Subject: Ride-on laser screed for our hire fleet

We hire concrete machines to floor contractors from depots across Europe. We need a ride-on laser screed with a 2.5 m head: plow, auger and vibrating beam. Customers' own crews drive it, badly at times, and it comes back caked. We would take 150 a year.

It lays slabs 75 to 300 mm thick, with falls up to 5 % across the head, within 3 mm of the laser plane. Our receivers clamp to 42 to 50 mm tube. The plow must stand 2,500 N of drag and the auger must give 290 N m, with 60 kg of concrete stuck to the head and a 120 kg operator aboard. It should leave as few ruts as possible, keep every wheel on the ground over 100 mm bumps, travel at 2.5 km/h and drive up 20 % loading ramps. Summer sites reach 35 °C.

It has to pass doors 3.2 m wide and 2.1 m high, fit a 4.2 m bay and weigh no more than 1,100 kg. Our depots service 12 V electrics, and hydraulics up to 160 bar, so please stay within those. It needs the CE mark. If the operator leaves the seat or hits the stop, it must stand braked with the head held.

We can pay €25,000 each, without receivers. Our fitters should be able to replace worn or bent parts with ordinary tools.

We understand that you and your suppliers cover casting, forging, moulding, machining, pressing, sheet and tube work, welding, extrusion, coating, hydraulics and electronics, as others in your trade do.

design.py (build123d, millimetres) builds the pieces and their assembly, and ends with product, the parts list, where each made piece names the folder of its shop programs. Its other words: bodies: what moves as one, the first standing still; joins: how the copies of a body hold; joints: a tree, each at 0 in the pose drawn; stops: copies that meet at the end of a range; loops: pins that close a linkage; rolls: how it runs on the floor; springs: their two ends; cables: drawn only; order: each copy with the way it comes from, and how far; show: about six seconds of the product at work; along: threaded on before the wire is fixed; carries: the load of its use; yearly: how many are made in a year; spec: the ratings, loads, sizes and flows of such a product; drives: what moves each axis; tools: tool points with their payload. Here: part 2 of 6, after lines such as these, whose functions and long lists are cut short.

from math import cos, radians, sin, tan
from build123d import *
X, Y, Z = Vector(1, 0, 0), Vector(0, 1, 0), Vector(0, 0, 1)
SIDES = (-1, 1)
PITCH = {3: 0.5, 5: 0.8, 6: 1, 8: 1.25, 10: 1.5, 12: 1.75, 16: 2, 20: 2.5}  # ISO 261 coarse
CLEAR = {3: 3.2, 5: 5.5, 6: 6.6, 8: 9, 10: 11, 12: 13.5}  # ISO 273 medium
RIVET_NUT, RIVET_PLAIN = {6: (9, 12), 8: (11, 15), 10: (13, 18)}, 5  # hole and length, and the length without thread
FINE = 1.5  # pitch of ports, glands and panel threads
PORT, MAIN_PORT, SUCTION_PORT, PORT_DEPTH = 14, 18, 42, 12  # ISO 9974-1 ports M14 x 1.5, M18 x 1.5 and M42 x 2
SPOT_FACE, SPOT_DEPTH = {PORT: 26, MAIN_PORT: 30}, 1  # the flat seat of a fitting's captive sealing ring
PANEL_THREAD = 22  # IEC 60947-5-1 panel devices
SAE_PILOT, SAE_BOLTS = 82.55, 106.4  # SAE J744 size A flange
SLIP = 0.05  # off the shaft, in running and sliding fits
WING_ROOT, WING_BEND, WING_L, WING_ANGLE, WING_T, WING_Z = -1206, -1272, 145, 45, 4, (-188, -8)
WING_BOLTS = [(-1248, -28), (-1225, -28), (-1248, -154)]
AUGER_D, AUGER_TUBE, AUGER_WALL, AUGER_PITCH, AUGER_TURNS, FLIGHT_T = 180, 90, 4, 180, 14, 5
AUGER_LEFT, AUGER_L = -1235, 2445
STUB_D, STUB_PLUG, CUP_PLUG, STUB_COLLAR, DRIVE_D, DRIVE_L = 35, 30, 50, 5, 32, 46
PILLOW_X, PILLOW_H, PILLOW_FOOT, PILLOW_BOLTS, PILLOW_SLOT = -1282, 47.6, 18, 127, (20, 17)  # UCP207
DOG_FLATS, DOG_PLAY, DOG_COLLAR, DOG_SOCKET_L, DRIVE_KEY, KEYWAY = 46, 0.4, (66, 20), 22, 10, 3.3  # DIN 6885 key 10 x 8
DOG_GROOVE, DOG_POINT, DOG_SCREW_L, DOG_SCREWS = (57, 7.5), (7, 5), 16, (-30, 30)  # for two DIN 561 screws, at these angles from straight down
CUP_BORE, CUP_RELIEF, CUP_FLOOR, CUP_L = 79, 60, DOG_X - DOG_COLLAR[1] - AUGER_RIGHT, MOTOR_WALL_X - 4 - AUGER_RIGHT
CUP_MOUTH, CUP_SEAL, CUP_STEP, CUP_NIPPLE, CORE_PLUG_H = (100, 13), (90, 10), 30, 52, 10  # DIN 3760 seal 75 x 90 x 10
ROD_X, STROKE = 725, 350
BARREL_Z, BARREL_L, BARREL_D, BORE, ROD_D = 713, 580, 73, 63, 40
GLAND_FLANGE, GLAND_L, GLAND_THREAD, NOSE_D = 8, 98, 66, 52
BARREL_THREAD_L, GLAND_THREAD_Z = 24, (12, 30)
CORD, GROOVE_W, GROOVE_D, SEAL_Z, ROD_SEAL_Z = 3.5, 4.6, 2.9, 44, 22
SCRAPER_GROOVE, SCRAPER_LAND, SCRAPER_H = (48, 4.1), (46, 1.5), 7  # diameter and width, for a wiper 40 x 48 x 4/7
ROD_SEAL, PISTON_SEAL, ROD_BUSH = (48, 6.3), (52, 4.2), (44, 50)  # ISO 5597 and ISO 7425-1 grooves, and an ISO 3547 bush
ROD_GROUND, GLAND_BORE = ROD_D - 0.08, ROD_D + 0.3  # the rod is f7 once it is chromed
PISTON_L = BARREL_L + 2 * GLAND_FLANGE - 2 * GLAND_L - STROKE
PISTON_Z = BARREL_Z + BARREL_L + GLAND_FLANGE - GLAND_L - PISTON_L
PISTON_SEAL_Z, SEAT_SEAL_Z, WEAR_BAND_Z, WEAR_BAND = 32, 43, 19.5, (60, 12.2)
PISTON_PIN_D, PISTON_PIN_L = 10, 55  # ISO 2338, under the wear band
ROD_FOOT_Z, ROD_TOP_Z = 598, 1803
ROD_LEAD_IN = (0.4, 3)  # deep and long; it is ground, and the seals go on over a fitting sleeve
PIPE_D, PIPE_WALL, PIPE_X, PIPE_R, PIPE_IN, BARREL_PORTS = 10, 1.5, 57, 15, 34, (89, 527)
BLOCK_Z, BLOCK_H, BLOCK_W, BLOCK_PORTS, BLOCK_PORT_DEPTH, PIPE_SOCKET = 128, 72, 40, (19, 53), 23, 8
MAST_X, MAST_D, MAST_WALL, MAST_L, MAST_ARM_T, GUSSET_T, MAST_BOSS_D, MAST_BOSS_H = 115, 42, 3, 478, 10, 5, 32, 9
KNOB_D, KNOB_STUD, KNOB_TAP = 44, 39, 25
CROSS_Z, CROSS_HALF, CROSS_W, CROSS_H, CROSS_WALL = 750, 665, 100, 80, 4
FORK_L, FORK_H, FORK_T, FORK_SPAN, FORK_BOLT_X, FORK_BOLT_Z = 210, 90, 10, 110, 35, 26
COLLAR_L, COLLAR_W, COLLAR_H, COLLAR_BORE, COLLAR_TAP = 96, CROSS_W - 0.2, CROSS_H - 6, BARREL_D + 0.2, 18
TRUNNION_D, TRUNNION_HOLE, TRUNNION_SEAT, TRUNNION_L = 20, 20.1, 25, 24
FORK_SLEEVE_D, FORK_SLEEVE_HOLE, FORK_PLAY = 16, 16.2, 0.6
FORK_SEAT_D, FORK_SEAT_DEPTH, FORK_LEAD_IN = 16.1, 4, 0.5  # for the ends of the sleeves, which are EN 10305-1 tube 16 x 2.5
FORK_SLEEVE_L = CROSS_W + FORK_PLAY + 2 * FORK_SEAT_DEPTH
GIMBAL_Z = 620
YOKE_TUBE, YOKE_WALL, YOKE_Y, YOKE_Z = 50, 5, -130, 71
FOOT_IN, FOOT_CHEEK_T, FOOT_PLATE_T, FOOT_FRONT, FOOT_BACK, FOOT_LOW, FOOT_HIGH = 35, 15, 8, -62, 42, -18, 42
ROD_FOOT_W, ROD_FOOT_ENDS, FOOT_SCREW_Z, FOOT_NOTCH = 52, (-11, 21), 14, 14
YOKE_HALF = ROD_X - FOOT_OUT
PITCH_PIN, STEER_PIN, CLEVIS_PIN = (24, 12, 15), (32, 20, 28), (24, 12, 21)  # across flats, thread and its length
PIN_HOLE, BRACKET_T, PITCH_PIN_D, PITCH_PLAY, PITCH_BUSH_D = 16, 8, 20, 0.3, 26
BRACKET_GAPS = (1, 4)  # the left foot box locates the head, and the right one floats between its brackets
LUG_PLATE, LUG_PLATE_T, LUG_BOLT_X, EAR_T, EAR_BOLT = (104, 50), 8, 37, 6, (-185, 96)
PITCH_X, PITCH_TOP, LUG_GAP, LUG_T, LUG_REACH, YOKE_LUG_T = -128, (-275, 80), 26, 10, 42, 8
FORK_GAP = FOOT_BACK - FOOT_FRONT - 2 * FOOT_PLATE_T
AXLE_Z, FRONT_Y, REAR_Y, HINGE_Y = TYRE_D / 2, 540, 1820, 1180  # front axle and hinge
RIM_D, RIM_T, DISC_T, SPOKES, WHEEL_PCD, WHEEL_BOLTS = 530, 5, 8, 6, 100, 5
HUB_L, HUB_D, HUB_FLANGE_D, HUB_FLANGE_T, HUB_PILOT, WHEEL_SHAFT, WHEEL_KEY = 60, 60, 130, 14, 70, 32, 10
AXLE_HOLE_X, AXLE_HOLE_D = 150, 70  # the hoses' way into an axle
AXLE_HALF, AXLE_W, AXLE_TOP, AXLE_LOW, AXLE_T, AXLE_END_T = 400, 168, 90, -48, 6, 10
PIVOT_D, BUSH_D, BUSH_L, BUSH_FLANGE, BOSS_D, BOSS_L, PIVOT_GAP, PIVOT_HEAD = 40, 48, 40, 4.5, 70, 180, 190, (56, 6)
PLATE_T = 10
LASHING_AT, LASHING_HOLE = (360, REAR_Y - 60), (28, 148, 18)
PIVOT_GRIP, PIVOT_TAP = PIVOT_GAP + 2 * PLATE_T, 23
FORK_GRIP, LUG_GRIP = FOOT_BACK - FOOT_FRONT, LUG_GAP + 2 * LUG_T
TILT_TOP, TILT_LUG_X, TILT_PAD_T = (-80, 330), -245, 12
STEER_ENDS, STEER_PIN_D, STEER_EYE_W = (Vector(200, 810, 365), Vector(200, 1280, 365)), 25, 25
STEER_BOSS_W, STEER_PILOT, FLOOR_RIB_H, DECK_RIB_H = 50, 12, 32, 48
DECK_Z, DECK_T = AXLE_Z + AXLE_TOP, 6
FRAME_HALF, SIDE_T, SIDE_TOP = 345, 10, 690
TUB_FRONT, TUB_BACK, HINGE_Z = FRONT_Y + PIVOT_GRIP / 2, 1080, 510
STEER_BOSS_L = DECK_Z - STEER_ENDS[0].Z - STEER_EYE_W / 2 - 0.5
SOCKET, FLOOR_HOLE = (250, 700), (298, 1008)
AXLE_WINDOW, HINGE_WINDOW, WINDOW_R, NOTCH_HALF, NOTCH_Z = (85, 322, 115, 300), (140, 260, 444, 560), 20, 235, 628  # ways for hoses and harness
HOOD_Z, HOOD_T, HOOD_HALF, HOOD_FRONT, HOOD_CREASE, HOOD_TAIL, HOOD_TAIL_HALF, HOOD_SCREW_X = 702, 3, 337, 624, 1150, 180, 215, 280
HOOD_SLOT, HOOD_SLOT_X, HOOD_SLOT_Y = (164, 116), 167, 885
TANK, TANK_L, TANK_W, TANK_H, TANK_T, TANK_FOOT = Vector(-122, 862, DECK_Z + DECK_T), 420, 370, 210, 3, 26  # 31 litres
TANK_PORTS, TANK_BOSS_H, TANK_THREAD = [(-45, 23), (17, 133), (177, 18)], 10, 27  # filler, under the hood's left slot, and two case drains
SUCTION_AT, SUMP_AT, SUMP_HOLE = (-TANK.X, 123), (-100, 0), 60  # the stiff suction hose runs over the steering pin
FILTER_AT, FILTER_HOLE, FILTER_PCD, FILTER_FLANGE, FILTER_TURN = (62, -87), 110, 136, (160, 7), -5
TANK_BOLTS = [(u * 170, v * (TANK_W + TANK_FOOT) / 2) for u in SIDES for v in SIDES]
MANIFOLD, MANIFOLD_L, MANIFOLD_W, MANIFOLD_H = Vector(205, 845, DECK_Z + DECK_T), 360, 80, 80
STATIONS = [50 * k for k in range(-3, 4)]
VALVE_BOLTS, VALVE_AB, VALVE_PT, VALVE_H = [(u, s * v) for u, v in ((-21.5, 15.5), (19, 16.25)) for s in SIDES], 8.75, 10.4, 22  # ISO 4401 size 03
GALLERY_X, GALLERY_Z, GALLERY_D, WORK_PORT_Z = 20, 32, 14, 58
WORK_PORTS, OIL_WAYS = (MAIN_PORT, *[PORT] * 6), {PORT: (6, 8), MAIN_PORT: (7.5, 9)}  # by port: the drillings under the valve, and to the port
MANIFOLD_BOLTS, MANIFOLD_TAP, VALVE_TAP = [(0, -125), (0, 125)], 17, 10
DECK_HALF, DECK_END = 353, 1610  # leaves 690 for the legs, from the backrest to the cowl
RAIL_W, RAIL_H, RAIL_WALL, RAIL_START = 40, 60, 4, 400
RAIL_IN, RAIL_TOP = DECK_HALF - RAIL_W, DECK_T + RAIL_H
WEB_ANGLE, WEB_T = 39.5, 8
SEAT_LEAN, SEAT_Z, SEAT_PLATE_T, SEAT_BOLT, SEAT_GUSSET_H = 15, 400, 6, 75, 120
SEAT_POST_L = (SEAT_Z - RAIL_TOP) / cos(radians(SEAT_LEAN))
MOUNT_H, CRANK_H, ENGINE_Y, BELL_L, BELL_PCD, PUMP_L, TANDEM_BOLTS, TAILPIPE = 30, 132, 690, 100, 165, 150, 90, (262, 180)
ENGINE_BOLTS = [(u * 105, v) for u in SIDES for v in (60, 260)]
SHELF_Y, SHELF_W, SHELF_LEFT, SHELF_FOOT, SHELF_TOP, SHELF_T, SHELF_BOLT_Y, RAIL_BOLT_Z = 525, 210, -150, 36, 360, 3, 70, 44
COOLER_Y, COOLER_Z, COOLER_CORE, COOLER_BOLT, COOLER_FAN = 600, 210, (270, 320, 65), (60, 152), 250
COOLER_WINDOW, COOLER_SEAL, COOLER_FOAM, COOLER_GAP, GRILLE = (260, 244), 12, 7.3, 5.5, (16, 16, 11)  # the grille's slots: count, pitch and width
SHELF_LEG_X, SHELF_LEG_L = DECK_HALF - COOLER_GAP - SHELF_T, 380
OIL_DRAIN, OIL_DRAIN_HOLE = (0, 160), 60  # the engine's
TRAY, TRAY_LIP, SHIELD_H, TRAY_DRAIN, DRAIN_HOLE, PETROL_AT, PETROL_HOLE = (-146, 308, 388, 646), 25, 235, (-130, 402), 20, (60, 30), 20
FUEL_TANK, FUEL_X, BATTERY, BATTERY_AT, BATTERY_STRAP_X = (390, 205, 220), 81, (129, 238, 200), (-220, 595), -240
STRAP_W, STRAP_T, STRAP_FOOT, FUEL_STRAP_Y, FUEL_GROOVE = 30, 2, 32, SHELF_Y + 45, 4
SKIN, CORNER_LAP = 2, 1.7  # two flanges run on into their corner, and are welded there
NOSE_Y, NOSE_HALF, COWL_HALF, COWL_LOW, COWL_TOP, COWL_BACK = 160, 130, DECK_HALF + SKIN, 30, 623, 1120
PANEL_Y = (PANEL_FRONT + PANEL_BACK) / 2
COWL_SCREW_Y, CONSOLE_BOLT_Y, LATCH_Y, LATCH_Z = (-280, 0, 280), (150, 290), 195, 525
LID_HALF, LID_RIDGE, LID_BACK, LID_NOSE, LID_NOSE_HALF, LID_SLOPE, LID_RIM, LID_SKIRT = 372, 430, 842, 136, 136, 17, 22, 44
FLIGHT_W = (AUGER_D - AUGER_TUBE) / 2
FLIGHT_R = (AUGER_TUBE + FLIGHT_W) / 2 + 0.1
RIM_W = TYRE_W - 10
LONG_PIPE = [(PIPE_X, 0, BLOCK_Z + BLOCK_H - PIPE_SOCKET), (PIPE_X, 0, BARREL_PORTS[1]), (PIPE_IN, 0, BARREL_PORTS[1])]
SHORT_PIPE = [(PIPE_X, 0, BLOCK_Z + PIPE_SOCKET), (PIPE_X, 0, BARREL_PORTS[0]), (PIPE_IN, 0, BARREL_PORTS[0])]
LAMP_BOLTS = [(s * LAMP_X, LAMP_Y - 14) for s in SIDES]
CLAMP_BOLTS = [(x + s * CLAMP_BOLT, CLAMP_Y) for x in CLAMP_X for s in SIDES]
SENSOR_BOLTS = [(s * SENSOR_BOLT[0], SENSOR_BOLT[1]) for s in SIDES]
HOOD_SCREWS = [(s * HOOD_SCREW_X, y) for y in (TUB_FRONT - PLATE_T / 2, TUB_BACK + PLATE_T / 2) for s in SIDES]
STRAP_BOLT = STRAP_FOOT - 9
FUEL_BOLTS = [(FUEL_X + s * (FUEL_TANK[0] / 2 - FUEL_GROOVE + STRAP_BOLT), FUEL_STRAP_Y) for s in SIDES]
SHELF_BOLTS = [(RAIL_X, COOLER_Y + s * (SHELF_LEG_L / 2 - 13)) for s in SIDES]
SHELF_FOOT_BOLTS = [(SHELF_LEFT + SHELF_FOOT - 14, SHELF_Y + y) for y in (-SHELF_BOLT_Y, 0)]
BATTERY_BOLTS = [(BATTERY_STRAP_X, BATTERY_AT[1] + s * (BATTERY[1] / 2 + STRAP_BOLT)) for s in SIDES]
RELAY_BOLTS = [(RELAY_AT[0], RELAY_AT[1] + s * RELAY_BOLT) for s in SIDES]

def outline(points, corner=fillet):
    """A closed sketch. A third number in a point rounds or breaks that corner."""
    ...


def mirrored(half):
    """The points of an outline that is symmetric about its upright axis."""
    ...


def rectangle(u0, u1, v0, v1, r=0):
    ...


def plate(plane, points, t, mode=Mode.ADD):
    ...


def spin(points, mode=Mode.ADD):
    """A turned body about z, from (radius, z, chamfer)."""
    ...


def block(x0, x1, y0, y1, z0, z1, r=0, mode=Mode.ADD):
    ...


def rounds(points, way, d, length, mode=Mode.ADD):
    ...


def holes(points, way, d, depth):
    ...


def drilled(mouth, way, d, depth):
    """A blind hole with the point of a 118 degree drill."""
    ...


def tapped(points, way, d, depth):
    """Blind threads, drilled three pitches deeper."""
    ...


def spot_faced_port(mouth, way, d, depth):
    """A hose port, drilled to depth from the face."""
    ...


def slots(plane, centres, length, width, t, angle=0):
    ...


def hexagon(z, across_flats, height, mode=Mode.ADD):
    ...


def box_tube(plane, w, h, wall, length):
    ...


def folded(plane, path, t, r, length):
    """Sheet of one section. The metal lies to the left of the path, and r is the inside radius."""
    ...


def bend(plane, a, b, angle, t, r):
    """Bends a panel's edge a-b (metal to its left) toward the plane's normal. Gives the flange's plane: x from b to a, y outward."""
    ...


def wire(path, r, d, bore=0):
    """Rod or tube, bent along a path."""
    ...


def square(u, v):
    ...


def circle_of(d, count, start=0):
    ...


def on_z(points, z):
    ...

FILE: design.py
def make_wing():
    low, high = WING_Z
    with BuildPart() as wing:
        plate(Plane.XZ, rectangle(WING_BEND, WING_ROOT, low, high), WING_T)
        blade = bend(Plane.XZ, (WING_BEND, high), (WING_BEND, low), WING_ANGLE, WING_T, WING_T)
        plate(blade, rectangle(0, high - low, 0, WING_L), WING_T)
        holes([(x, 0, z) for x, z in WING_BOLTS], -Y, CLEAR[8], WING_T)
    return wing.part


def make_wing_gusset():
    reach = (WING_L + 3) * sin(radians(WING_ANGLE))
    with BuildPart() as gusset:
        plate(Plane.XY, [(WING_ROOT, 0), (WING_BEND - 3, 0), (WING_BEND - 3 - reach, -reach), (WING_BEND + 3 - reach, -reach - 6), (WING_ROOT, -8)], WING_T)
    return gusset.part


# ---- Auger ----

def make_auger_tube():
    with BuildPart() as tube:
        rounds([(0, 0, 0)], Z, AUGER_TUBE, AUGER_L)
        holes([(0, 0, 0)], Z, AUGER_TUBE - 2 * AUGER_WALL, AUGER_L)
    return tube.part


def make_auger_flight():
    """Right-hand sectional flighting, as screw makers sell it: pressed turn by turn from cut rings, and butt-welded."""
    with BuildPart() as flight:
        with BuildLine() as turn:
            Helix(AUGER_PITCH, AUGER_PITCH, FLIGHT_R)
        with BuildSketch(Plane.XZ) as section:
            with Locations((FLIGHT_R, 0)):
                Rectangle(FLIGHT_W, FLIGHT_T)
        one = sweep(section.sketch, turn.line, is_frenet=True, mode=Mode.PRIVATE)
        with Locations([(0, 0, k * AUGER_PITCH) for k in range(AUGER_TURNS)]):
            add(one)
    return flight.part


def stub(length, outside):
    """A plug for the tube's end, z = 0 at its collar."""
    plug = AUGER_TUBE / 2 - AUGER_WALL - 0.2
    spin([(0, -length), (plug, -length, 1), (plug, 0), *outside])


def make_idle_stub():
    collar, journal, length = AUGER_TUBE / 2 - 1, (STUB_D - SLIP) / 2, AUGER_LEFT - PILLOW_X + 28
    with BuildPart() as shaft:
        stub(STUB_PLUG, [(collar, 0), (collar, STUB_COLLAR), (journal, STUB_COLLAR), (journal, length, 1), (0, length)])
    return shaft.part


def make_drive_stub():
    """A cup that carries the flight on over the motor's nose, and seals on it. It is kept full of grease, which leaves under the seal's lip.
    Its short hexagon sits on the coupling with play, and two dog-point screws hold it there when the auger is reversed. +y looks down."""
    r, (mouth_d, mouth_l), (seal_d, seal_w), collar = AUGER_TUBE / 2, CUP_MOUTH, CUP_SEAL, DOG_COLLAR[0] / 2 + 1
    with BuildPart() as cup:
        stub(CUP_PLUG, [(r, 0), (r, CUP_L - mouth_l), (mouth_d / 2, CUP_L - mouth_l), (mouth_d / 2, CUP_L, 1), (seal_d / 2, CUP_L, 0.8), (seal_d / 2, CUP_L - seal_w),
                        (CUP_BORE / 2, CUP_L - seal_w), (CUP_BORE / 2, CUP_STEP), (collar, CUP_STEP, 1), (collar, CUP_FLOOR), (0, CUP_FLOOR)])
        holes([(0, 0, CUP_FLOOR - DOG_SOCKET_L)], -Z, CUP_RELIEF, CUP_PLUG)
        hexagon(CUP_FLOOR - DOG_SOCKET_L, DOG_FLATS + DOG_PLAY, DOG_SOCKET_L, Mode.SUBTRACT)
        for angle in DOG_SCREWS:
            holes([(0, 0, CUP_FLOOR + DOG_COLLAR[1] / 2)], Y.rotate(Axis.Z, angle), 10, AUGER_TUBE)
        holes([(0, 0, CUP_NIPPLE)], Y, 6, AUGER_TUBE)
    return cup.part


def make_auger_coupling():
    """A hexagon dog, keyed and screwed to the motor's shaft. z = 0 lies on the shaft's shoulder. The collar takes the auger's thrust, and its groove the pull in reverse."""
    (collar_d, collar), (floor_d, groove_w) = DOG_COLLAR, DOG_GROOVE
    with BuildPart() as dog:
        spin([(0, 0), (collar_d / 2, 0), *groove(collar_d / 2, collar / 2, floor_d / 2, groove_w), (collar_d / 2, collar), (0, collar)])
        hexagon(collar, DOG_FLATS, DRIVE_L - collar)
        holes([(0, 0, 0)], Z, DRIVE_D, DRIVE_L)
        block(0, DRIVE_D / 2 + KEYWAY, -DRIVE_KEY / 2, DRIVE_KEY / 2, 0, DRIVE_L, mode=Mode.SUBTRACT)
    return dog.part


# ---- Lower cross member and its foot boxes ----

def make_yoke_tube():
    with BuildPart() as tube:
        box_tube(Plane.YZ.offset(-YOKE_HALF), YOKE_TUBE, YOKE_TUBE, YOKE_WALL, 2 * YOKE_HALF)
    return tube.part


def make_inner_cheek():
    front, back = YOKE_Y - YOKE_TUBE / 2 - 8, YOKE_Y + YOKE_TUBE / 2 + 8
    with BuildPart() as cheek:
        plate(Plane.YZ.offset(-FOOT_CHEEK_T / 2), [(FOOT_BACK, FOOT_LOW), (FOOT_BACK, FOOT_HIGH), (FOOT_FRONT, FOOT_HIGH, 10), (back, YOKE_Z + 48, 8), (front, YOKE_Z + 54, 8),
                                                   (front, YOKE_Z - 38, 10), (FOOT_FRONT - 5, FOOT_LOW, 5)], FOOT_CHEEK_T)
        holes([(-FOOT_CHEEK_T / 2, 0, 0)], X, 12, FOOT_CHEEK_T)
    return cheek.part


def make_outer_cheek():
    """The rod leans into its notch when one lift stands a whole stroke below the other"""
    half = ROD_D / 2 + 6
    with BuildPart() as cheek:
        plate(Plane.YZ.offset(-FOOT_CHEEK_T / 2), [(FOOT_FRONT, FOOT_LOW, 2), (FOOT_BACK, FOOT_LOW, 2), (FOOT_BACK, FOOT_HIGH, 2), (half, FOOT_HIGH), (half, FOOT_NOTCH, 6),
                                                   (-half, FOOT_NOTCH, 6), (-half, FOOT_HIGH), (FOOT_FRONT, FOOT_HIGH, 2)], FOOT_CHEEK_T)
        holes([(-FOOT_CHEEK_T / 2, 0, 0)], X, 12, FOOT_CHEEK_T)
    return cheek.part


def make_foot_plate():
    with BuildPart() as wall:
        plate(Plane.XZ.offset(-FOOT_PLATE_T), rectangle(-FOOT_IN, FOOT_IN, FOOT_LOW, FOOT_HIGH), FOOT_PLATE_T)
        holes([(0, 0, 0)], Y, PIN_HOLE, FOOT_PLATE_T)
    return wall.part


def make_rod_foot():
    """Fills the foot box, so that the pin isn't bent between the box's plates and the rod. Its underside clears the cover at full slope and pitch"""
    front, (low, high) = FOOT_FRONT + FOOT_PLATE_T + 0.5, ROD_FOOT_ENDS
    with BuildPart() as foot:
        block(-ROD_FOOT_W / 2, ROD_FOOT_W / 2, front, front + FORK_GAP - 1, low, high)
        holes([(0, 0, low)], Z, ROD_D, high - low)
        holes([(0, front, 0)], Y, PIN_HOLE, FORK_GAP)
        holes([(0, front, FOOT_SCREW_Z)], Y, 6, -front)
    return foot.part


def make_yoke_lug():
    """Forks over the tube, and carries the top of the pitch cylinder."""
    (y, z), half, corner = PITCH_TOP, YOKE_TUBE / 2, 2 * YOKE_WALL
    with BuildPart() as lug:
        plate(Plane.YZ.offset(-YOKE_LUG_T / 2), [(YOKE_Y + 15, YOKE_Z - half - 14, 4), (YOKE_Y + 15, YOKE_Z - half), (YOKE_Y - half, YOKE_Z - half, corner), (YOKE_Y - half, YOKE_Z + half, corner),
                                                 (YOKE_Y + 15, YOKE_Z + half), (YOKE_Y + 15, YOKE_Z + half + 30, 8), (y - 26, z + 28, 22), (y - 26, z - 28, 22)], YOKE_LUG_T)
        holes([(-YOKE_LUG_T / 2, y, z)], X, PIN_HOLE, YOKE_LUG_T)
        holes([(-YOKE_LUG_T / 2, *EAR_BOLT)], X, CLEAR[8], YOKE_LUG_T)
    return lug.part


def make_yoke_ear():
    """Stands on the tube's front, and holds a lug square to it."""
    (y, z), face, flat = EAR_BOLT, YOKE_Y - YOKE_TUBE / 2, YOKE_TUBE / 2 - 2 * YOKE_WALL
    with BuildPart() as ear:
        plate(Plane.YZ.offset(-EAR_T / 2), [(face, YOKE_Z - flat), (face, YOKE_Z + flat), (y + 10, z + 14, 10), (y - 14, z + 14, 10), (y - 14, z - 16, 10)], EAR_T)
        holes([(-EAR_T / 2, y, z)], X, CLEAR[8], EAR_T)
    return ear.part


def shoulder_screw(head, d, grip, flats, thread, length):
    """A pivot turned from hexagon bar. z = 0 is its shoulder, and the thread points to +z."""
    root = thread / 2 - 0.7 * PITCH[thread]
    hexagon(-grip - head, flats, head)
    spin([(0, -grip), (d / 2, -grip), (d / 2, 0, 0.5), (root, 0), (root, 1.5 * PITCH[thread]), (thread / 2, 1.5 * PITCH[thread]), (thread / 2, length, 1), (0, length)])


def make_pitch_pin():
    """Its play in the bush takes up what four tapped holes stray from one line."""
    with BuildPart() as pin:
        shoulder_screw(8, PITCH_PIN_D - PITCH_PLAY, BRACKET_T + 2 * max(BRACKET_GAPS), *PITCH_PIN)
    return pin.part


def clevis_pin(grip):
    """Its plain shank runs through both cheeks, and ends 0.5 short so that the nut clamps them."""
    shoulder_screw(8, PIN_HOLE - SLIP, grip - 0.5, *CLEVIS_PIN)


def make_fork_pin():
    with BuildPart() as pin:
        clevis_pin(FORK_GRIP)
    return pin.part


def make_lug_pin():
    with BuildPart() as pin:
        clevis_pin(LUG_GRIP)
    return pin.part


def make_tilt_pin():
    with BuildPart() as pin:
        clevis_pin(PIVOT_GRIP)
    return pin.part


# ---- Elevation cylinders and masts ----

def make_barrel():
    """Cold-drawn cylinder tube, honed to H8 and threaded at both ends. The ports look toward +x."""
    mouth = [(GLAND_THREAD / 2, 0), (GLAND_THREAD / 2, BARREL_THREAD_L), ((GLAND_THREAD - FINE) / 2, BARREL_THREAD_L),
             ((GLAND_THREAD - FINE) / 2, BARREL_THREAD_L + 4), (BORE / 2, BARREL_THREAD_L + 7)]
    with BuildPart() as barrel:
        spin([(BARREL_D / 2, 0), *mouth, *[(r, BARREL_L - z) for r, z in reversed(mouth)], (BARREL_D / 2, BARREL_L)])
        holes([(0, 0, z) for z in BARREL_PORTS], X, PIPE_D, BARREL_D)
    return barrel.part


def make_barrel_collar():
    """Bolted fast in the left fork, and hung on two trunnions in the right one."""
    half = COLLAR_W / 2
    with BuildPart() as collar:
        Box(COLLAR_L, COLLAR_W, COLLAR_H)
        Hole(COLLAR_BORE / 2)
        holes([(0, -half, 0)], Y, TRUNNION_SEAT, COLLAR_W)
        for s in SIDES:
            tapped([(u, s * half, v) for u, v in square(FORK_BOLT_X, FORK_BOLT_Z)], Y * -s, 10, COLLAR_TAP)
    return collar.part


def make_trunnion():
    """Pressed into the collar. Its shoulder lies behind the fork plate, so that it can't work out"""
    seat, journal, shoulder = (TRUNNION_SEAT + 0.05) / 2, (TRUNNION_D - SLIP) / 2, (COLLAR_W - COLLAR_BORE) / 2
    with BuildPart() as pin:
        spin([(0, 0), (seat, 0, 0.8), (seat, shoulder, 0.3), (journal, shoulder), (journal, TRUNNION_L, 1), (0, TRUNNION_L)])
    return pin.part


def groove(r, z, floor, width=GROOVE_W):
    """Four points of a seal's groove in a face of radius r, for z rising."""
    return [(r, z - width / 2), (floor, z - width / 2), (floor, z + width / 2), (r, z + width / 2)]


def make_gland():
    """Its land centres it in the honed bore. It holds the rod's guide bush, seal and scraper, and stops the piston"""
    land, bore, (start, end) = (BORE - SLIP) / 2, GLAND_BORE / 2, GLAND_THREAD_Z
    (seal_d, seal_w), (bush_d, bush_l), (wiper_d, wiper_w), (lip_d, lip_w) = ROD_SEAL, ROD_BUSH, SCRAPER_GROOVE, SCRAPER_LAND
    with BuildPart() as gland:
        spin([(BARREL_D / 2, 0, 1), (BARREL_D / 2, GLAND_FLANGE), (31.8, GLAND_FLANGE), (31.8, start), (GLAND_THREAD / 2, start), (GLAND_THREAD / 2, end, 1), (land, end),
              *groove(land, SEAL_Z, BORE / 2 - GROOVE_D), (land, 52, 1), (NOSE_D / 2, 52), (NOSE_D / 2, GLAND_L, 0.5), (bush_d / 2, GLAND_L, 0.5),
              (bush_d / 2, GLAND_L - bush_l - 0.5), (bore, GLAND_L - bush_l - 0.5), *groove(bore, ROD_SEAL_Z, seal_d / 2, seal_w)[::-1],
              (bore, lip_w + wiper_w), (wiper_d / 2, lip_w + wiper_w), (wiper_d / 2, lip_w), (lip_d / 2, lip_w), (lip_d / 2, 0, 0.3)])
        holes(on_z(circle_of(59, 2), 0), Z, 6, 5)  # for a pin spanner
    return gland.part


def make_piston():
    """It is pinned to the rod. A wear band holds it off the bore, and shuts the pin in. Its stepped ends leave the ports open"""
    land, step, seat, (floor_d, seal_w), (band_d, band_w) = BORE / 2 - 0.3, 10, ROD_D / 2, PISTON_SEAL, WEAR_BAND
    with BuildPart() as piston:
        spin([(seat, 0, 1), (NOSE_D / 2, 0, 0.5), (NOSE_D / 2, step), (land, step, 1), *groove(land, WEAR_BAND_Z, band_d / 2, band_w), *groove(land, PISTON_SEAL_Z, floor_d / 2, seal_w),
              (land, PISTON_L - step, 1), (NOSE_D / 2, PISTON_L - step), (NOSE_D / 2, PISTON_L, 0.5), (seat, PISTON_L, 1), *groove(seat, SEAT_SEAL_Z, seat + GROOVE_D)[::-1]])
        holes([(0, -BORE / 2, WEAR_BAND_Z)], Y, PISTON_PIN_D, BORE)
    return piston.part


def make_lift_rod():
    """One bar from foot to mast, since it is also the head's guide. z = 0 is the piston's underside.
    The piston pin's hole lies where the auger's side thrust leaves the bar unstressed; the plow's 700 N m give 195 MPa beside it."""
    r, foot, top, (deep, long) = ROD_GROUND / 2, ROD_FOOT_Z - PISTON_Z, ROD_TOP_Z - PISTON_Z, ROD_LEAD_IN
    with BuildPart() as rod:
        spin([(0, foot), (r - deep, foot), (r, foot + long), (r, top - long), (r - deep, top), (0, top)])
        holes([(0, -r, WEAR_BAND_Z)], Y, PISTON_PIN_D, ROD_D)
        holes([(0, -r, GIMBAL_Z - PISTON_Z)], Y, PIN_HOLE, ROD_D)
        tapped([(0, 0, top)], -Z, 12, KNOB_TAP)
    return rod.part


def block_drillings():
    """(mouth, way, diameter, depth) of each pipe's socket, and of the oil way behind it."""
    return [(Vector(PIPE_X - BARREL_D / 2, 0, end), way, d, depth)
            for end, way, z in ((0, Z, BLOCK_PORTS[0]), (BLOCK_H, -Z, BLOCK_PORTS[1])) for d, depth in ((PIPE_D, PIPE_SOCKET), (6, abs(z - end)))]


def make_port_block():
    """Each hose port meets one of the two pipes. x = 0 lies on the barrel."""
    with BuildPart() as port:
        block(0, BLOCK_W, -BLOCK_W / 2, BLOCK_W / 2, 0, BLOCK_H)
        for mouth, way, d, depth in block_drillings():
            drilled(mouth, way, d, depth)
        for z in BLOCK_PORTS:
            spot_faced_port((BLOCK_W, 0, z), -X, PORT, BLOCK_PORT_DEPTH)
    return port.part


def make_long_pipe():
    with BuildPart() as pipe:
        wire(LONG_PIPE, PIPE_R, PIPE_D, PIPE_D - 2 * PIPE_WALL)
    return pipe.part


def make_short_pipe():
    with BuildPart() as pipe:
        wire(SHORT_PIPE, PIPE_R, PIPE_D, PIPE_D - 2 * PIPE_WALL)
    return pipe.part


def make_mast_arm():
    with BuildPart() as arm:
        with BuildSketch():
            with Locations((MAST_X / 2, 0)):
                SlotCenterToCenter(MAST_X, MAST_D + 8)
            Circle(CLEAR[12] / 2, mode=Mode.SUBTRACT)
        extrude(amount=MAST_ARM_T)
    return arm.part


def make_mast_tube():
    """Takes the clamp of a laser receiver."""
    with BuildPart() as tube:
        rounds([(0, 0, 0)], -Z, MAST_D, MAST_L)
        holes([(0, 0, 0)], -Z, MAST_D - 2 * MAST_WALL, MAST_L)
    return tube.part


def make_mast_gusset():
    with BuildPart() as gusset:
        plate(Plane.XZ.offset(-GUSSET_T / 2), [(0, 0), (-58, 0), (-58, -4), (-3, -86), (0, -86)], GUSSET_T)
    return gusset.part


def make_mast_boss():
    """z = 0 stands on the lift rod's end."""
    with BuildPart() as boss:
        spin(rectangle(CLEAR[12] / 2, MAST_BOSS_D / 2, 0, MAST_BOSS_H))
    return boss.part


def make_mast_knob():
    """z = 0 bears on the mast's arm, and the thread points to +z."""
    with BuildPart() as knob:
        spin([(0, -28), (KNOB_D / 2, -28, 2), (KNOB_D / 2, -6, 2), (13, -6), (13, 0), (4.8, 0), (4.8, 4), (6, 4), (6, KNOB_STUD, 1), (0, KNOB_STUD)])
    return knob.part


# ---- Cross beam and front frame ----

def make_cross_beam():
    with BuildPart() as beam:
        box_tube(Plane.YZ.offset(-CROSS_HALF), CROSS_W, CROSS_H, CROSS_WALL, 2 * CROSS_HALF)
        holes([(ROD_X - FORK_SPAN + u, -CROSS_W / 2, v) for u, v in square(FORK_BOLT_X, FORK_BOLT_Z)], Y, FORK_SLEEVE_HOLE, CROSS_W)
        holes(on_z(LAMP_BOLTS, CROSS_H / 2), -Z, RIVET_NUT[8][0], CROSS_WALL)
        holes(on_z(CLAMP_BOLTS + SENSOR_BOLTS, CROSS_H / 2), -Z, RIVET_NUT[6][0], CROSS_WALL)
    return beam.part


def make_fork_sleeve():
    """Keeps a fork bolt from crushing the beam, and holds the bolted plate off the swinging collar. Its ends are hollow dowels, which carry that plate
    and keep the trunnions' holes in line. It is welded from inside the beam, with both plates bolted on as a jig"""
    with BuildPart() as sleeve:
        spin(rectangle(CLEAR[10] / 2, FORK_SLEEVE_D / 2, 0, FORK_SLEEVE_L))
    return sleeve.part


def make_fork_plate():
    """One plate serves both ends: the bolts go into the collar on the left, and through the beam on the right. +y faces the beam."""
    with BuildPart() as fork:
        plate(Plane.XZ.offset(-FORK_T / 2), rectangle((FORK_SPAN - FORK_L) / 2, (FORK_SPAN + FORK_L) / 2, -FORK_H / 2, FORK_H / 2, 2), FORK_T)
        holes([(x, -FORK_T / 2, 0) for x in (0, FORK_SPAN)], Y, TRUNNION_HOLE, FORK_T)
        holes([(u, -FORK_T / 2, v) for u, v in square(FORK_BOLT_X, FORK_BOLT_Z)], Y, CLEAR[10], FORK_T)
        holes([(u, FORK_T / 2, v) for u, v in square(FORK_BOLT_X, FORK_BOLT_Z)], -Y, FORK_SEAT_D, FORK_SEAT_DEPTH)  # the sleeves' seats
        chamfer(fork.edges(Select.LAST).group_by(Axis.Y)[-1], FORK_LEAD_IN)
    return fork.part

def make_side_plate():
    """Reaches from under the cross beam, over the swinging axle, to the back of the tub."""
    nose, jaw, arch_z, back = CROSS_W / 2, CROSS_Z - CROSS_H / 2, DECK_Z + 65, TUB_BACK + PLATE_T
    with BuildPart() as side:
        plate(Plane.YZ.offset(-SIDE_T / 2), [(nose, jaw), (-40, jaw), (-40, jaw - 15, 5), (190, 655, 80), (FRONT_Y - 125, arch_z, 30), (TUB_FRONT - PLATE_T, arch_z, 15),
                                             (TUB_FRONT - PLATE_T, DECK_Z), (back, DECK_Z), (back, SIDE_TOP, 10), (490, SIDE_TOP, 100), (nose, CROSS_Z + 32)], SIDE_T)
        holes([(-SIDE_T / 2, *SOCKET)], X, PANEL_THREAD, SIDE_T)
    return side.part


def bulkhead_top(datum):
    return [(FRAME_HALF, SIDE_TOP - datum), (FRAME_HALF - 25, SIDE_TOP - datum), (FRAME_HALF - 30, HOOD_Z - datum)]


def make_axle_bulkhead():
    """About the tilt pin. One stands on each side of the front axle"""
    face = Plane.XZ.offset(-PLATE_T / 2)
    with BuildPart() as wall:
        plate(face, mirrored([(38, -48, 30), (150, AXLE_TOP, 20), (FRAME_HALF, AXLE_TOP), *bulkhead_top(AXLE_Z)]), PLATE_T)
        plate(face, rectangle(*AXLE_WINDOW, WINDOW_R), PLATE_T, Mode.SUBTRACT)
        plate(face, rectangle(-310, -150, 115, 260, 25), PLATE_T, Mode.SUBTRACT)
        holes([(0, -PLATE_T / 2, 0)], Y, PIVOT_D, PLATE_T)
        holes([(TILT_TOP[0], -PLATE_T / 2, TILT_TOP[1])], Y, PIN_HOLE, PLATE_T)
        tapped([(s * HOOD_SCREW_X, 0, HOOD_Z - AXLE_Z) for s in SIDES], -Z, 6, 12)
    return wall.part


def make_hinge_bulkhead():
    """Hoses and harness cross to the rear frame through the notch in its top"""
    notch = [(NOTCH_HALF, HOOD_Z), (NOTCH_HALF, NOTCH_Z, 15)]
    with BuildPart() as wall:
        plate(Plane.XZ.offset(-PLATE_T), mirrored([(FRAME_HALF, DECK_Z - FLOOR_RIB_H), *bulkhead_top(0), *notch]), PLATE_T)
        plate(Plane.XZ.offset(-PLATE_T), rectangle(*HINGE_WINDOW, WINDOW_R), PLATE_T, Mode.SUBTRACT)
        tapped([(s * HOOD_SCREW_X, PLATE_T / 2, HOOD_Z) for s in SIDES], -Z, 6, 12)
    return wall.part


def make_tub_floor():
    with BuildPart() as floor:
        block(-FRAME_HALF, FRAME_HALF, TUB_FRONT, TUB_BACK, 0, DECK_T)
        holes([(TANK.X + u, TANK.Y + v, 0) for u, v in TANK_BOLTS], Z, CLEAR[8], DECK_T)
        holes([(MANIFOLD.X + u, MANIFOLD.Y + v, 0) for u, v in MANIFOLD_BOLTS], Z, CLEAR[10], DECK_T)
        holes([(*FLOOR_HOLE, 0)], Z, AXLE_HOLE_D, DECK_T)  # way down to the steering cylinder
        holes([(TANK.X + SUMP_AT[0], TANK.Y + SUMP_AT[1], 0)], Z, SUMP_HOLE, DECK_T)  # the tank's drain plug
    return floor.part


def make_floor_rib():
    """One lies on each side of the front steering boss, and spreads its moment to the bulkheads"""
    with BuildPart() as rib:
        plate(Plane.YZ.offset(-PLATE_T / 2), [(TUB_FRONT, 0), (TUB_FRONT, -10), (TUB_FRONT + 60, -FLOOR_RIB_H), (TUB_BACK, -FLOOR_RIB_H), (TUB_BACK, 0)], PLATE_T)
    return rib.part


def make_hinge_lug():
    root = TUB_BACK + PLATE_T - HINGE_Y
    with BuildPart() as lug:
        plate(Plane.XY, mirrored([(FRAME_HALF, root), (FRAME_HALF, root + 20, 10), (140, root + 45, 30), (32, 48, 35)]), PLATE_T)
        holes([(0, 0, 0)], Z, PIVOT_D, PLATE_T)
    return lug.part


def make_tilt_boss():
    with BuildPart() as boss:
        spin(rectangle(PIN_HOLE / 2, 20, 0, (PIVOT_GAP - FORK_GAP) / 2, 0.5))
    return boss.part


def make_steering_boss():
    """The pin's shank enters it at z = 0, so that its thread isn't bent"""
    half = STEER_BOSS_W / 2
    with BuildPart() as boss:
        block(-half, half, -half, half, 0, STEER_BOSS_L)
        holes([(0, 0, 0)], Z, STEER_PIN_D, STEER_PILOT)
        holes([(0, 0, 0)], Z, STEER_PIN[1], STEER_BOSS_L)
    return boss.part


def make_steering_pin():
    with BuildPart() as pin:
        shoulder_screw(10, STEER_PIN_D - SLIP, STEER_EYE_W + 1 + STEER_PILOT, *STEER_PIN)
    return pin.part


# ---- The two main pivots: steering and axle tilt share their pieces ----

def make_pivot_boss():
    with BuildPart() as boss:
        spin(rectangle(BUSH_D / 2, BOSS_D / 2, -BOSS_L / 2, BOSS_L / 2, 0.5))
        holes([(0, 0, 0)], -Y, 6, BOSS_D)  # grease nipple
    return boss.part


def make_pivot_bush():
    """z = 0 is the underside of its thrust flange. Pressing it in closes its bore by 0.08."""
    seat, bore = (BUSH_D + 0.08) / 2, (PIVOT_D + 0.1) / 2
    with BuildPart() as bush:
        spin([(bore, -BUSH_FLANGE, 0.5), (32, -BUSH_FLANGE, 0.5), (32, 0), (seat, 0), (seat, BUSH_L, 1), (bore, BUSH_L, 0.5)])
    return bush.part


def make_pivot_pin():
    """Shorter than the fork is wide, so that its cap clamps it against turning, and draws up the end play."""
    (head_d, head), r, length = PIVOT_HEAD, (PIVOT_D - SLIP) / 2, PIVOT_GRIP - 0.8
    with BuildPart() as pin:
        spin([(0, -head), (head_d / 2, -head, 1), (head_d / 2, 0), (r, 0), (r, length, 1.5), (0, length)])
        tapped([(0, 0, length)], -Z, 12, PIVOT_TAP)
    return pin.part


def make_end_cap():
    """Keeps a pivot pin in, or a hub on its shaft."""
    d, t = PIVOT_HEAD
    with BuildPart() as cap:
        Cylinder(d / 2, t, align=(Align.CENTER, Align.CENTER, Align.MIN))
        Hole(CLEAR[12] / 2)
    return cap.part


# ---- Axles and wheels ----

def make_axle_beam():
    """A channel, open below, that houses two wheel motors"""
    with BuildPart() as axle:
        folded(Plane.YZ.offset(-AXLE_HALF), mirrored([(AXLE_W / 2, AXLE_LOW), (AXLE_W / 2, AXLE_TOP)]), AXLE_T, 8, 2 * AXLE_HALF)
        holes([(0, -AXLE_W / 2, 0)], Y, BOSS_D + 0.4, AXLE_W)
        holes([(AXLE_HOLE_X, 0, AXLE_TOP)], -Z, AXLE_HOLE_D, AXLE_T)
    return axle.part


def make_tilt_pad():
    """Spreads the tilt cylinder's force to the axle's walls"""
    with BuildPart() as pad:
        block(-55, 55, -70, 70, 0, TILT_PAD_T, 10)
    return pad.part


def make_axle_end():
    with BuildPart() as end:
        plate(Plane.XY, rectangle(-AXLE_W / 2 - 6, AXLE_W / 2 + 6, -70, AXLE_TOP + 6, 16), AXLE_END_T)
        holes([(0, 0, 0)], Z, SAE_PILOT + 0.25, AXLE_END_T)
        holes(on_z(circle_of(SAE_BOLTS, 4, 45), 0), Z, CLEAR[12], AXLE_END_T)
    return end.part


def make_lashing_ear():
    """Stands on the rear axle, between cowl and tyre. Its foot is"""
    foot, (u, v, d) = AXLE_HALF - LASHING_AT[0], LASHING_HOLE
    with BuildPart() as ear:
        plate(Plane.XZ.offset(-PLATE_T / 2), [(0, 0), (foot, 0), (foot, 12, 6), (76, 55, 20), (76, 105, 20), (34, 176, 30), (0, 190, 5)], PLATE_T)
        holes([(u, -PLATE_T / 2, v)], Y, d, PLATE_T)
    return ear.part


def make_wheel_hub():
    """Keyed to the motor's shaft with a DIN 6885 key 10 x 8"""
    seat, pilot = HUB_L - DISC_T, HUB_PILOT / 2 - 0.1
    with BuildPart() as hub:
        spin([(WHEEL_SHAFT / 2, 0, 0.5), (HUB_D / 2, 0, 1), (HUB_D / 2, seat - HUB_FLANGE_T), (HUB_FLANGE_D / 2, seat - HUB_FLANGE_T, 1), (HUB_FLANGE_D / 2, seat, 1),
              (pilot, seat), (pilot, HUB_L, 1), (WHEEL_SHAFT / 2, HUB_L, 0.5)])
        block(0, WHEEL_SHAFT / 2 + KEYWAY, -WHEEL_KEY / 2, WHEEL_KEY / 2, 0, HUB_L, mode=Mode.SUBTRACT)
        holes(on_z(circle_of(WHEEL_PCD, WHEEL_BOLTS), seat), -Z, 12, HUB_FLANGE_T)
    return hub.part


def make_wheel_disc():
    window = outline([(105, -24, 18), (222, -84, 28), (222, 84, 28), (105, 24, 18)])
    with BuildPart() as disc:
        with BuildSketch(Plane.XY.offset(-DISC_T / 2)):
            Circle(RIM_D / 2 - RIM_T)
            Circle(HUB_PILOT / 2 + 0.1, mode=Mode.SUBTRACT)
            with PolarLocations(0, SPOKES):
                add(window, mode=Mode.SUBTRACT)
            with PolarLocations(WHEEL_PCD / 2, WHEEL_BOLTS):
                Circle(CLEAR[12] / 2, mode=Mode.SUBTRACT)
        extrude(amount=DISC_T)
    return disc.part


def make_wheel_rim():
    with BuildPart() as rim:
        Cylinder(RIM_D / 2, RIM_W)
        Hole(RIM_D / 2 - RIM_T)
    return rim.part


# ---- Hood, oil tank and manifold ----

def make_hood():
    with BuildPart() as hood:
        top = Plane((0, 0, HOOD_T), x_dir=-X, z_dir=-Z)
        plate(top, rectangle(-HOOD_HALF, HOOD_HALF, HOOD_FRONT, HOOD_CREASE), HOOD_T)
        tail = bend(top, (HOOD_HALF, HOOD_CREASE), (-HOOD_HALF, HOOD_CREASE), 3, HOOD_T, HOOD_T)  # the tail swings inside the cowl's gate
        plate(tail, [(0, 0), (2 * HOOD_HALF, 0), (2 * HOOD_HALF, 16), (HOOD_HALF + HOOD_TAIL_HALF, HOOD_TAIL, 10), (HOOD_HALF - HOOD_TAIL_HALF, HOOD_TAIL, 10), (0, 16)], HOOD_T)
        slots(Plane.XY, [(s * HOOD_SLOT_X, HOOD_SLOT_Y) for s in SIDES], *HOOD_SLOT, HOOD_T)
        holes(on_z(HOOD_SCREWS, 0), Z, CLEAR[6], HOOD_T)
    return hood.part


def make_tank_shell():
    with BuildPart() as shell:
        folded(Plane.YZ.offset(-TANK_L / 2), mirrored([(TANK_W / 2, TANK_T), (TANK_W / 2, TANK_H)]), TANK_T, TANK_T, TANK_L)
        holes(on_z(TANK_PORTS, TANK_H), -Z, TANK_THREAD + 3, TANK_T)
        holes([(*SUCTION_AT, TANK_H)], -Z, SUCTION_PORT + 3, TANK_T)
        holes([(*FILTER_AT, TANK_H)], -Z, FILTER_HOLE, TANK_T)
    return shell.part


def make_tank_end():
    with BuildPart() as end:
        plate(Plane.YZ.offset(-TANK_T / 2), mirrored([(TANK_W / 2, TANK_T), (TANK_W / 2, TANK_H, 2 * TANK_T)]), TANK_T)
    return end.part


def make_tank_base():
    with BuildPart() as base:
        block(-TANK_L / 2 - 8, TANK_L / 2 + 8, -TANK_W / 2 - TANK_FOOT, TANK_W / 2 + TANK_FOOT, 0, TANK_T, 8)
        holes(on_z(TANK_BOLTS, 0), Z, CLEAR[8], TANK_T)
        holes([(*SUMP_AT, 0)], Z, TANK_THREAD + 3, TANK_T)
    return base.part


def port_boss(thread):
    """An ISO 9974-1 port of pitch 2. Its turned face is the seat of the fitting's sealing ring."""
    r = thread / 2 + 11.5
    spin([(thread / 2, 0), (r, 0), (r, TANK_BOSS_H, 1), (thread / 2, TANK_BOSS_H)])


def make_tank_boss():
    with BuildPart() as boss:
        port_boss(TANK_THREAD)
    return boss.part


def make_suction_boss():
    with BuildPart() as boss:
        port_boss(SUCTION_PORT)
    return boss.part


def make_filter_ring():
    """With the filter out, a hand passes through it to clean the tank."""
    with BuildPart() as ring:
        rounds([(0, 0, 0)], Z, FILTER_FLANGE[0], TANK_BOSS_H)
        holes([(0, 0, 0)], Z, FILTER_HOLE, TANK_BOSS_H)
        holes(on_z(circle_of(FILTER_PCD, 4, 45), 0), Z, 8, TANK_BOSS_H)
    return ring.part


def manifold_drillings():
    """(mouth, way, diameter, depth) of the oil ways: a pressure and a tank gallery, and four ports under each valve."""
    ways = []
    for s in SIDES:
        for end in SIDES:
            ways.append((Vector(s * GALLERY_X, end * MANIFOLD_L / 2, GALLERY_Z), Y * -end, GALLERY_D, MANIFOLD_L / 2 + 5 if end > 0 else MANIFOLD_L / 2))
        for y, thread in zip(STATIONS, WORK_PORTS):
            slant, (upright, across) = Vector(s * GALLERY_X, 0, GALLERY_Z - MANIFOLD_H), OIL_WAYS[thread]
            ways.append((Vector(0, y + s * VALVE_PT, MANIFOLD_H), slant.normalized(), upright, slant.length))
            ways.append((Vector(s * VALVE_AB, y, MANIFOLD_H), -Z, upright, MANIFOLD_H - WORK_PORT_Z))
            ways.append((Vector(s * MANIFOLD_W / 2, y, WORK_PORT_Z), X * -s, across, MANIFOLD_W / 2 - VALVE_AB + 2))
    return ways


def manifold_ports():
    """(mouth, way, thread) of the hose ports."""
    return ([(Vector(s * MANIFOLD_W / 2, y, WORK_PORT_Z), X * -s, thread) for s in SIDES for y, thread in zip(STATIONS, WORK_PORTS)]
            + [(Vector(s * GALLERY_X, end * MANIFOLD_L / 2, GALLERY_Z), Y * -end, MAIN_PORT) for end in SIDES for s in SIDES])


def make_manifold():
    with BuildPart() as manifold:
        block(-MANIFOLD_W / 2, MANIFOLD_W / 2, -MANIFOLD_L / 2, MANIFOLD_L / 2, 0, MANIFOLD_H)
        for mouth, way, d, depth in manifold_drillings():
            drilled(mouth, way, d, depth)
        for mouth, way, d in manifold_ports():
            spot_faced_port(mouth, way, d, SPOT_DEPTH + PORT_DEPTH + 3 * FINE)
        tapped([(u, y + v, MANIFOLD_H) for y in STATIONS for u, v in VALVE_BOLTS], -Z, 5, VALVE_TAP)
        tapped(on_z(MANIFOLD_BOLTS, 0), Z, 10, MANIFOLD_TAP)
    return manifold.part


# ---- Rear frame ----

def make_deck():
    """Engine bed and footplate in one, broad enough in front for the steering cylinder's boss."""
    with BuildPart() as deck:
        plate(Plane.XY, mirrored([(35, -52, 30), (245, 80, 35), (DECK_HALF, RAIL_START - 30, 20), (DECK_HALF, DECK_END)]), DECK_T)
        holes([(0, 0, 0)], Z, BOSS_D + 0.4, DECK_T)
        holes([(u, ENGINE_Y + v, 0) for u, v in ENGINE_BOLTS], Z, CLEAR[10], DECK_T)
        holes([(TAILPIPE[0], ENGINE_Y + TAILPIPE[1], 0), (AXLE_HOLE_X, REAR_Y - HINGE_Y, 0)], Z, AXLE_HOLE_D + 16, DECK_T)
        holes(on_z(SHELF_FOOT_BOLTS, 0), Z, CLEAR[8], DECK_T)
        holes(on_z(BATTERY_BOLTS + RELAY_BOLTS, 0), Z, 6, DECK_T)
        holes([(*TRAY_DRAIN, 0)], Z, DRAIN_HOLE, DECK_T)
        holes([(OIL_DRAIN[0], ENGINE_Y + OIL_DRAIN[1], 0)], Z, OIL_DRAIN_HOLE, DECK_T)  # under the engine's drain plug
        slots(Plane.XY, [(x, (COWL_BACK + DECK_END - RAIL_W) / 2) for x in range(-250, 251, 50)], 360, 16, DECK_T, 90)  # the footplate sheds concrete
    return deck.part


def make_deck_rib():
    """One lies on each side of the rear steering boss, and runs back to the axle."""
    start, end = STEER_ENDS[1].Y - HINGE_Y - 12, REAR_Y - HINGE_Y - AXLE_W / 2
    with BuildPart() as rib:
        plate(Plane.YZ.offset(-PLATE_T / 2), [(start, 0), (start, -DECK_RIB_H, 5), (300, -DECK_RIB_H), (end, -FLOOR_RIB_H), (end, 0)], PLATE_T)
    return rib.part


def make_rail():
    """One rail serves both sides: each wall has the holes for the cowl."""
    with BuildPart() as rail:
        box_tube(Plane.XZ.offset(-DECK_END), RAIL_W, RAIL_H, RAIL_WALL, DECK_END - RAIL_START)
        holes([(-RAIL_W / 2, PANEL_Y + y, RAIL_BOLT_Z - DECK_T - RAIL_H / 2) for y in COWL_SCREW_Y], X, RIVET_NUT[8][0], RAIL_W)
        holes([(0, y, RAIL_H / 2) for _, y in SHELF_BOLTS], -Z, RIVET_NUT[8][0], RAIL_WALL)
    return rail.part


def make_rail_cap():
    """Shuts a rail's front end, and takes the frame's bending moment from the spine web into its walls."""
    with BuildPart() as cap:
        plate(Plane.XZ, rectangle(1 - RAIL_W / 2, RAIL_W / 2 - 1, 0, RAIL_H - 1, 4), WEB_T)
    return cap.part


def make_tail_tube():
    with BuildPart() as tube:
        box_tube(Plane.YZ.offset(-RAIL_IN), RAIL_W, RAIL_H, RAIL_WALL, 2 * RAIL_IN)
    return tube.part


def make_spine_web():
    """Runs from the steering pivot's boss to the cap of a rail; y is the distance from the pin."""
    end = (RAIL_START - WEB_T) / cos(radians(WEB_ANGLE)) - WEB_T / 2 * tan(radians(WEB_ANGLE))
    with BuildPart() as web:
        plate(Plane.YZ.offset(-WEB_T / 2), [(BOSS_D / 2, DECK_T), (end, DECK_T), (end, RAIL_TOP - 4), (110, 155, 40), (BOSS_D / 2, 155)], WEB_T)
    return web.part


def make_seat_post():
    """Along z, mitred at both ends for its lean."""
    with BuildPart() as post:
        box_tube(Plane.XY.offset(-20), RAIL_H, RAIL_W, RAIL_WALL, SEAT_POST_L + 40)
        for z, keep in ((0, Keep.TOP), (SEAT_POST_L, Keep.BOTTOM)):
            split(bisect_by=Plane((0, 0, z), z_dir=Z.rotate(Axis.X, SEAT_LEAN)), keep=keep)
    return post.part


def make_seat_gusset():
    """Beside the post. It steps over the tail tube onto the deck, and y = 0 is the tube's middle."""
    half, top, lean = RAIL_W / 2, RAIL_TOP + SEAT_GUSSET_H, SEAT_GUSSET_H * tan(radians(SEAT_LEAN))
    with BuildPart() as gusset:
        plate(Plane.YZ.offset(-SEAT_PLATE_T / 2), [(-100, DECK_T), (-half, DECK_T), (-half, RAIL_TOP), (half - 8, RAIL_TOP), (lean + half - 8, top, 5), (lean - half + 8, top, 5),
                                                   (-100, DECK_T + 15, 5)], SEAT_PLATE_T)
    return gusset.part


def make_seat_plate():
    with BuildPart() as top:
        block(-100, 100, -100, 100, 0, SEAT_PLATE_T, 20)
        holes(on_z(square(SEAT_BOLT, SEAT_BOLT), 0), Z, CLEAR[8], SEAT_PLATE_T)
    return top.part


def make_tank_shelf():
    """Spans the pumps. The fuel tank lies on it, and the battery lifts out past its left leg. Its long right leg holds the oil cooler to the cowl's grille."""
    foot, eave, (wide, high) = RAIL_TOP + SHELF_T, SHELF_TOP - 10, COOLER_WINDOW
    start, end, front, back = COOLER_Y - SHELF_LEG_L / 2, COOLER_Y + SHELF_LEG_L / 2, SHELF_Y - SHELF_W / 2, SHELF_Y + SHELF_W / 2
    path = [(RAIL_IN + 2, foot - SHELF_T), (SHELF_LEG_X + SHELF_T, foot - SHELF_T), (SHELF_LEG_X + SHELF_T, SHELF_TOP), (SHELF_LEFT, SHELF_TOP), (SHELF_LEFT, DECK_T), (SHELF_LEFT + SHELF_FOOT, DECK_T)]
    with BuildPart() as shelf:
        folded(Plane.XZ.offset(-end), path, SHELF_T, SHELF_T, end - start)
        for y0, y1, notch in ((start, front, front + 20), (back, end, end)):
            block(SHELF_LEFT, RAIL_IN, y0, y1, 0, SHELF_TOP, mode=Mode.SUBTRACT)
            block(RAIL_IN, DECK_HALF, y0, notch, eave, SHELF_TOP, mode=Mode.SUBTRACT)  # the front one lets a socket down to its bolt
        holes(on_z(SHELF_BOLTS, foot), -Z, CLEAR[8], SHELF_T)
        holes(on_z(SHELF_FOOT_BOLTS, DECK_T), Z, RIVET_NUT[8][0], SHELF_T)
        plate(Plane.YZ.offset(SHELF_LEG_X), rectangle(COOLER_Y - wide / 2, COOLER_Y + wide / 2, COOLER_Z - high / 2, COOLER_Z + high / 2, 10), SHELF_T, Mode.SUBTRACT)
        holes([(SHELF_LEG_X, COOLER_Y + v, COOLER_Z + u) for u, v in square(*COOLER_BOLT)], X, CLEAR[6], SHELF_T)
        holes(on_z(FUEL_BOLTS, SHELF_TOP), -Z, RIVET_NUT[6][0], SHELF_T)
    return shelf.part


def make_fuel_tray():
    """Leads spilt petrol to a drain hose, and its tall back shields the tank from the silencer. Its corners are welded shut, and the beads are left out"""
    x0, x1, y0, y1 = TRAY
    corners = [(x0, y0), (x1, y0), (x1, y1), (x0, y1)]
    with BuildPart() as tray:
        plate(Plane.XY, corners, SKIN)
        for a, b, side, height in zip(corners, corners[1:] + corners[:1], (x1 - x0, y1 - y0) * 2, (TRAY_LIP, TRAY_LIP, SHIELD_H, TRAY_LIP)):
            plate(bend(Plane.XY, a, b, 90, SKIN, SKIN), rectangle(-CORNER_LAP, side + CORNER_LAP, 0, height - 2 * SKIN), SKIN)
        holes(on_z(FUEL_BOLTS, 0), Z, CLEAR[6], SKIN)
        holes([(*TRAY_DRAIN, 0)], Z, 10, SKIN)
        holes([(PETROL_AT[0], y1 + SKIN, PETROL_AT[1])], Y, PETROL_HOLE, SKIN)
    return tray.part


def strap_path(width, height, out):
    """(x, z) along a strap over a box, at out from its inner face."""
    return mirrored([(width / 2 + STRAP_T + STRAP_FOOT, out), (width / 2 + out, out), (width / 2 + out, height + out)])


def strap(width, height):
    folded(Plane.XZ.offset(-STRAP_W / 2), strap_path(width, height, STRAP_T), STRAP_T, STRAP_T, STRAP_W)
    holes([(s * (width / 2 + STRAP_BOLT), 0, 0) for s in SIDES], Z, CLEAR[6], STRAP_T)


def make_fuel_strap():
    with BuildPart() as band:
        strap(FUEL_TANK[0] - 2 * FUEL_GROOVE, FUEL_TANK[2] - FUEL_GROOVE)
    return band.part


def make_battery_strap():
    with BuildPart() as band:
        strap(BATTERY[1], BATTERY[2] + STRAP_T)
    return band.part


def make_battery_tray():
    half = BATTERY[0] / 2 + STRAP_T + 0.5
    with BuildPart() as tray:
        folded(Plane.XZ.offset(-100), [(-half, 25), (-half, 0), (half, 0), (half, 25)], STRAP_T, STRAP_T, 200)
    return tray.part


# ---- Cowl and lid ----

def lid_under(y):
    """Height of the underside of the lid's slope."""
    return COWL_TOP - SKIN + SKIN / cos(radians(LID_SLOPE)) - (LID_RIDGE - y) * tan(radians(LID_SLOPE))
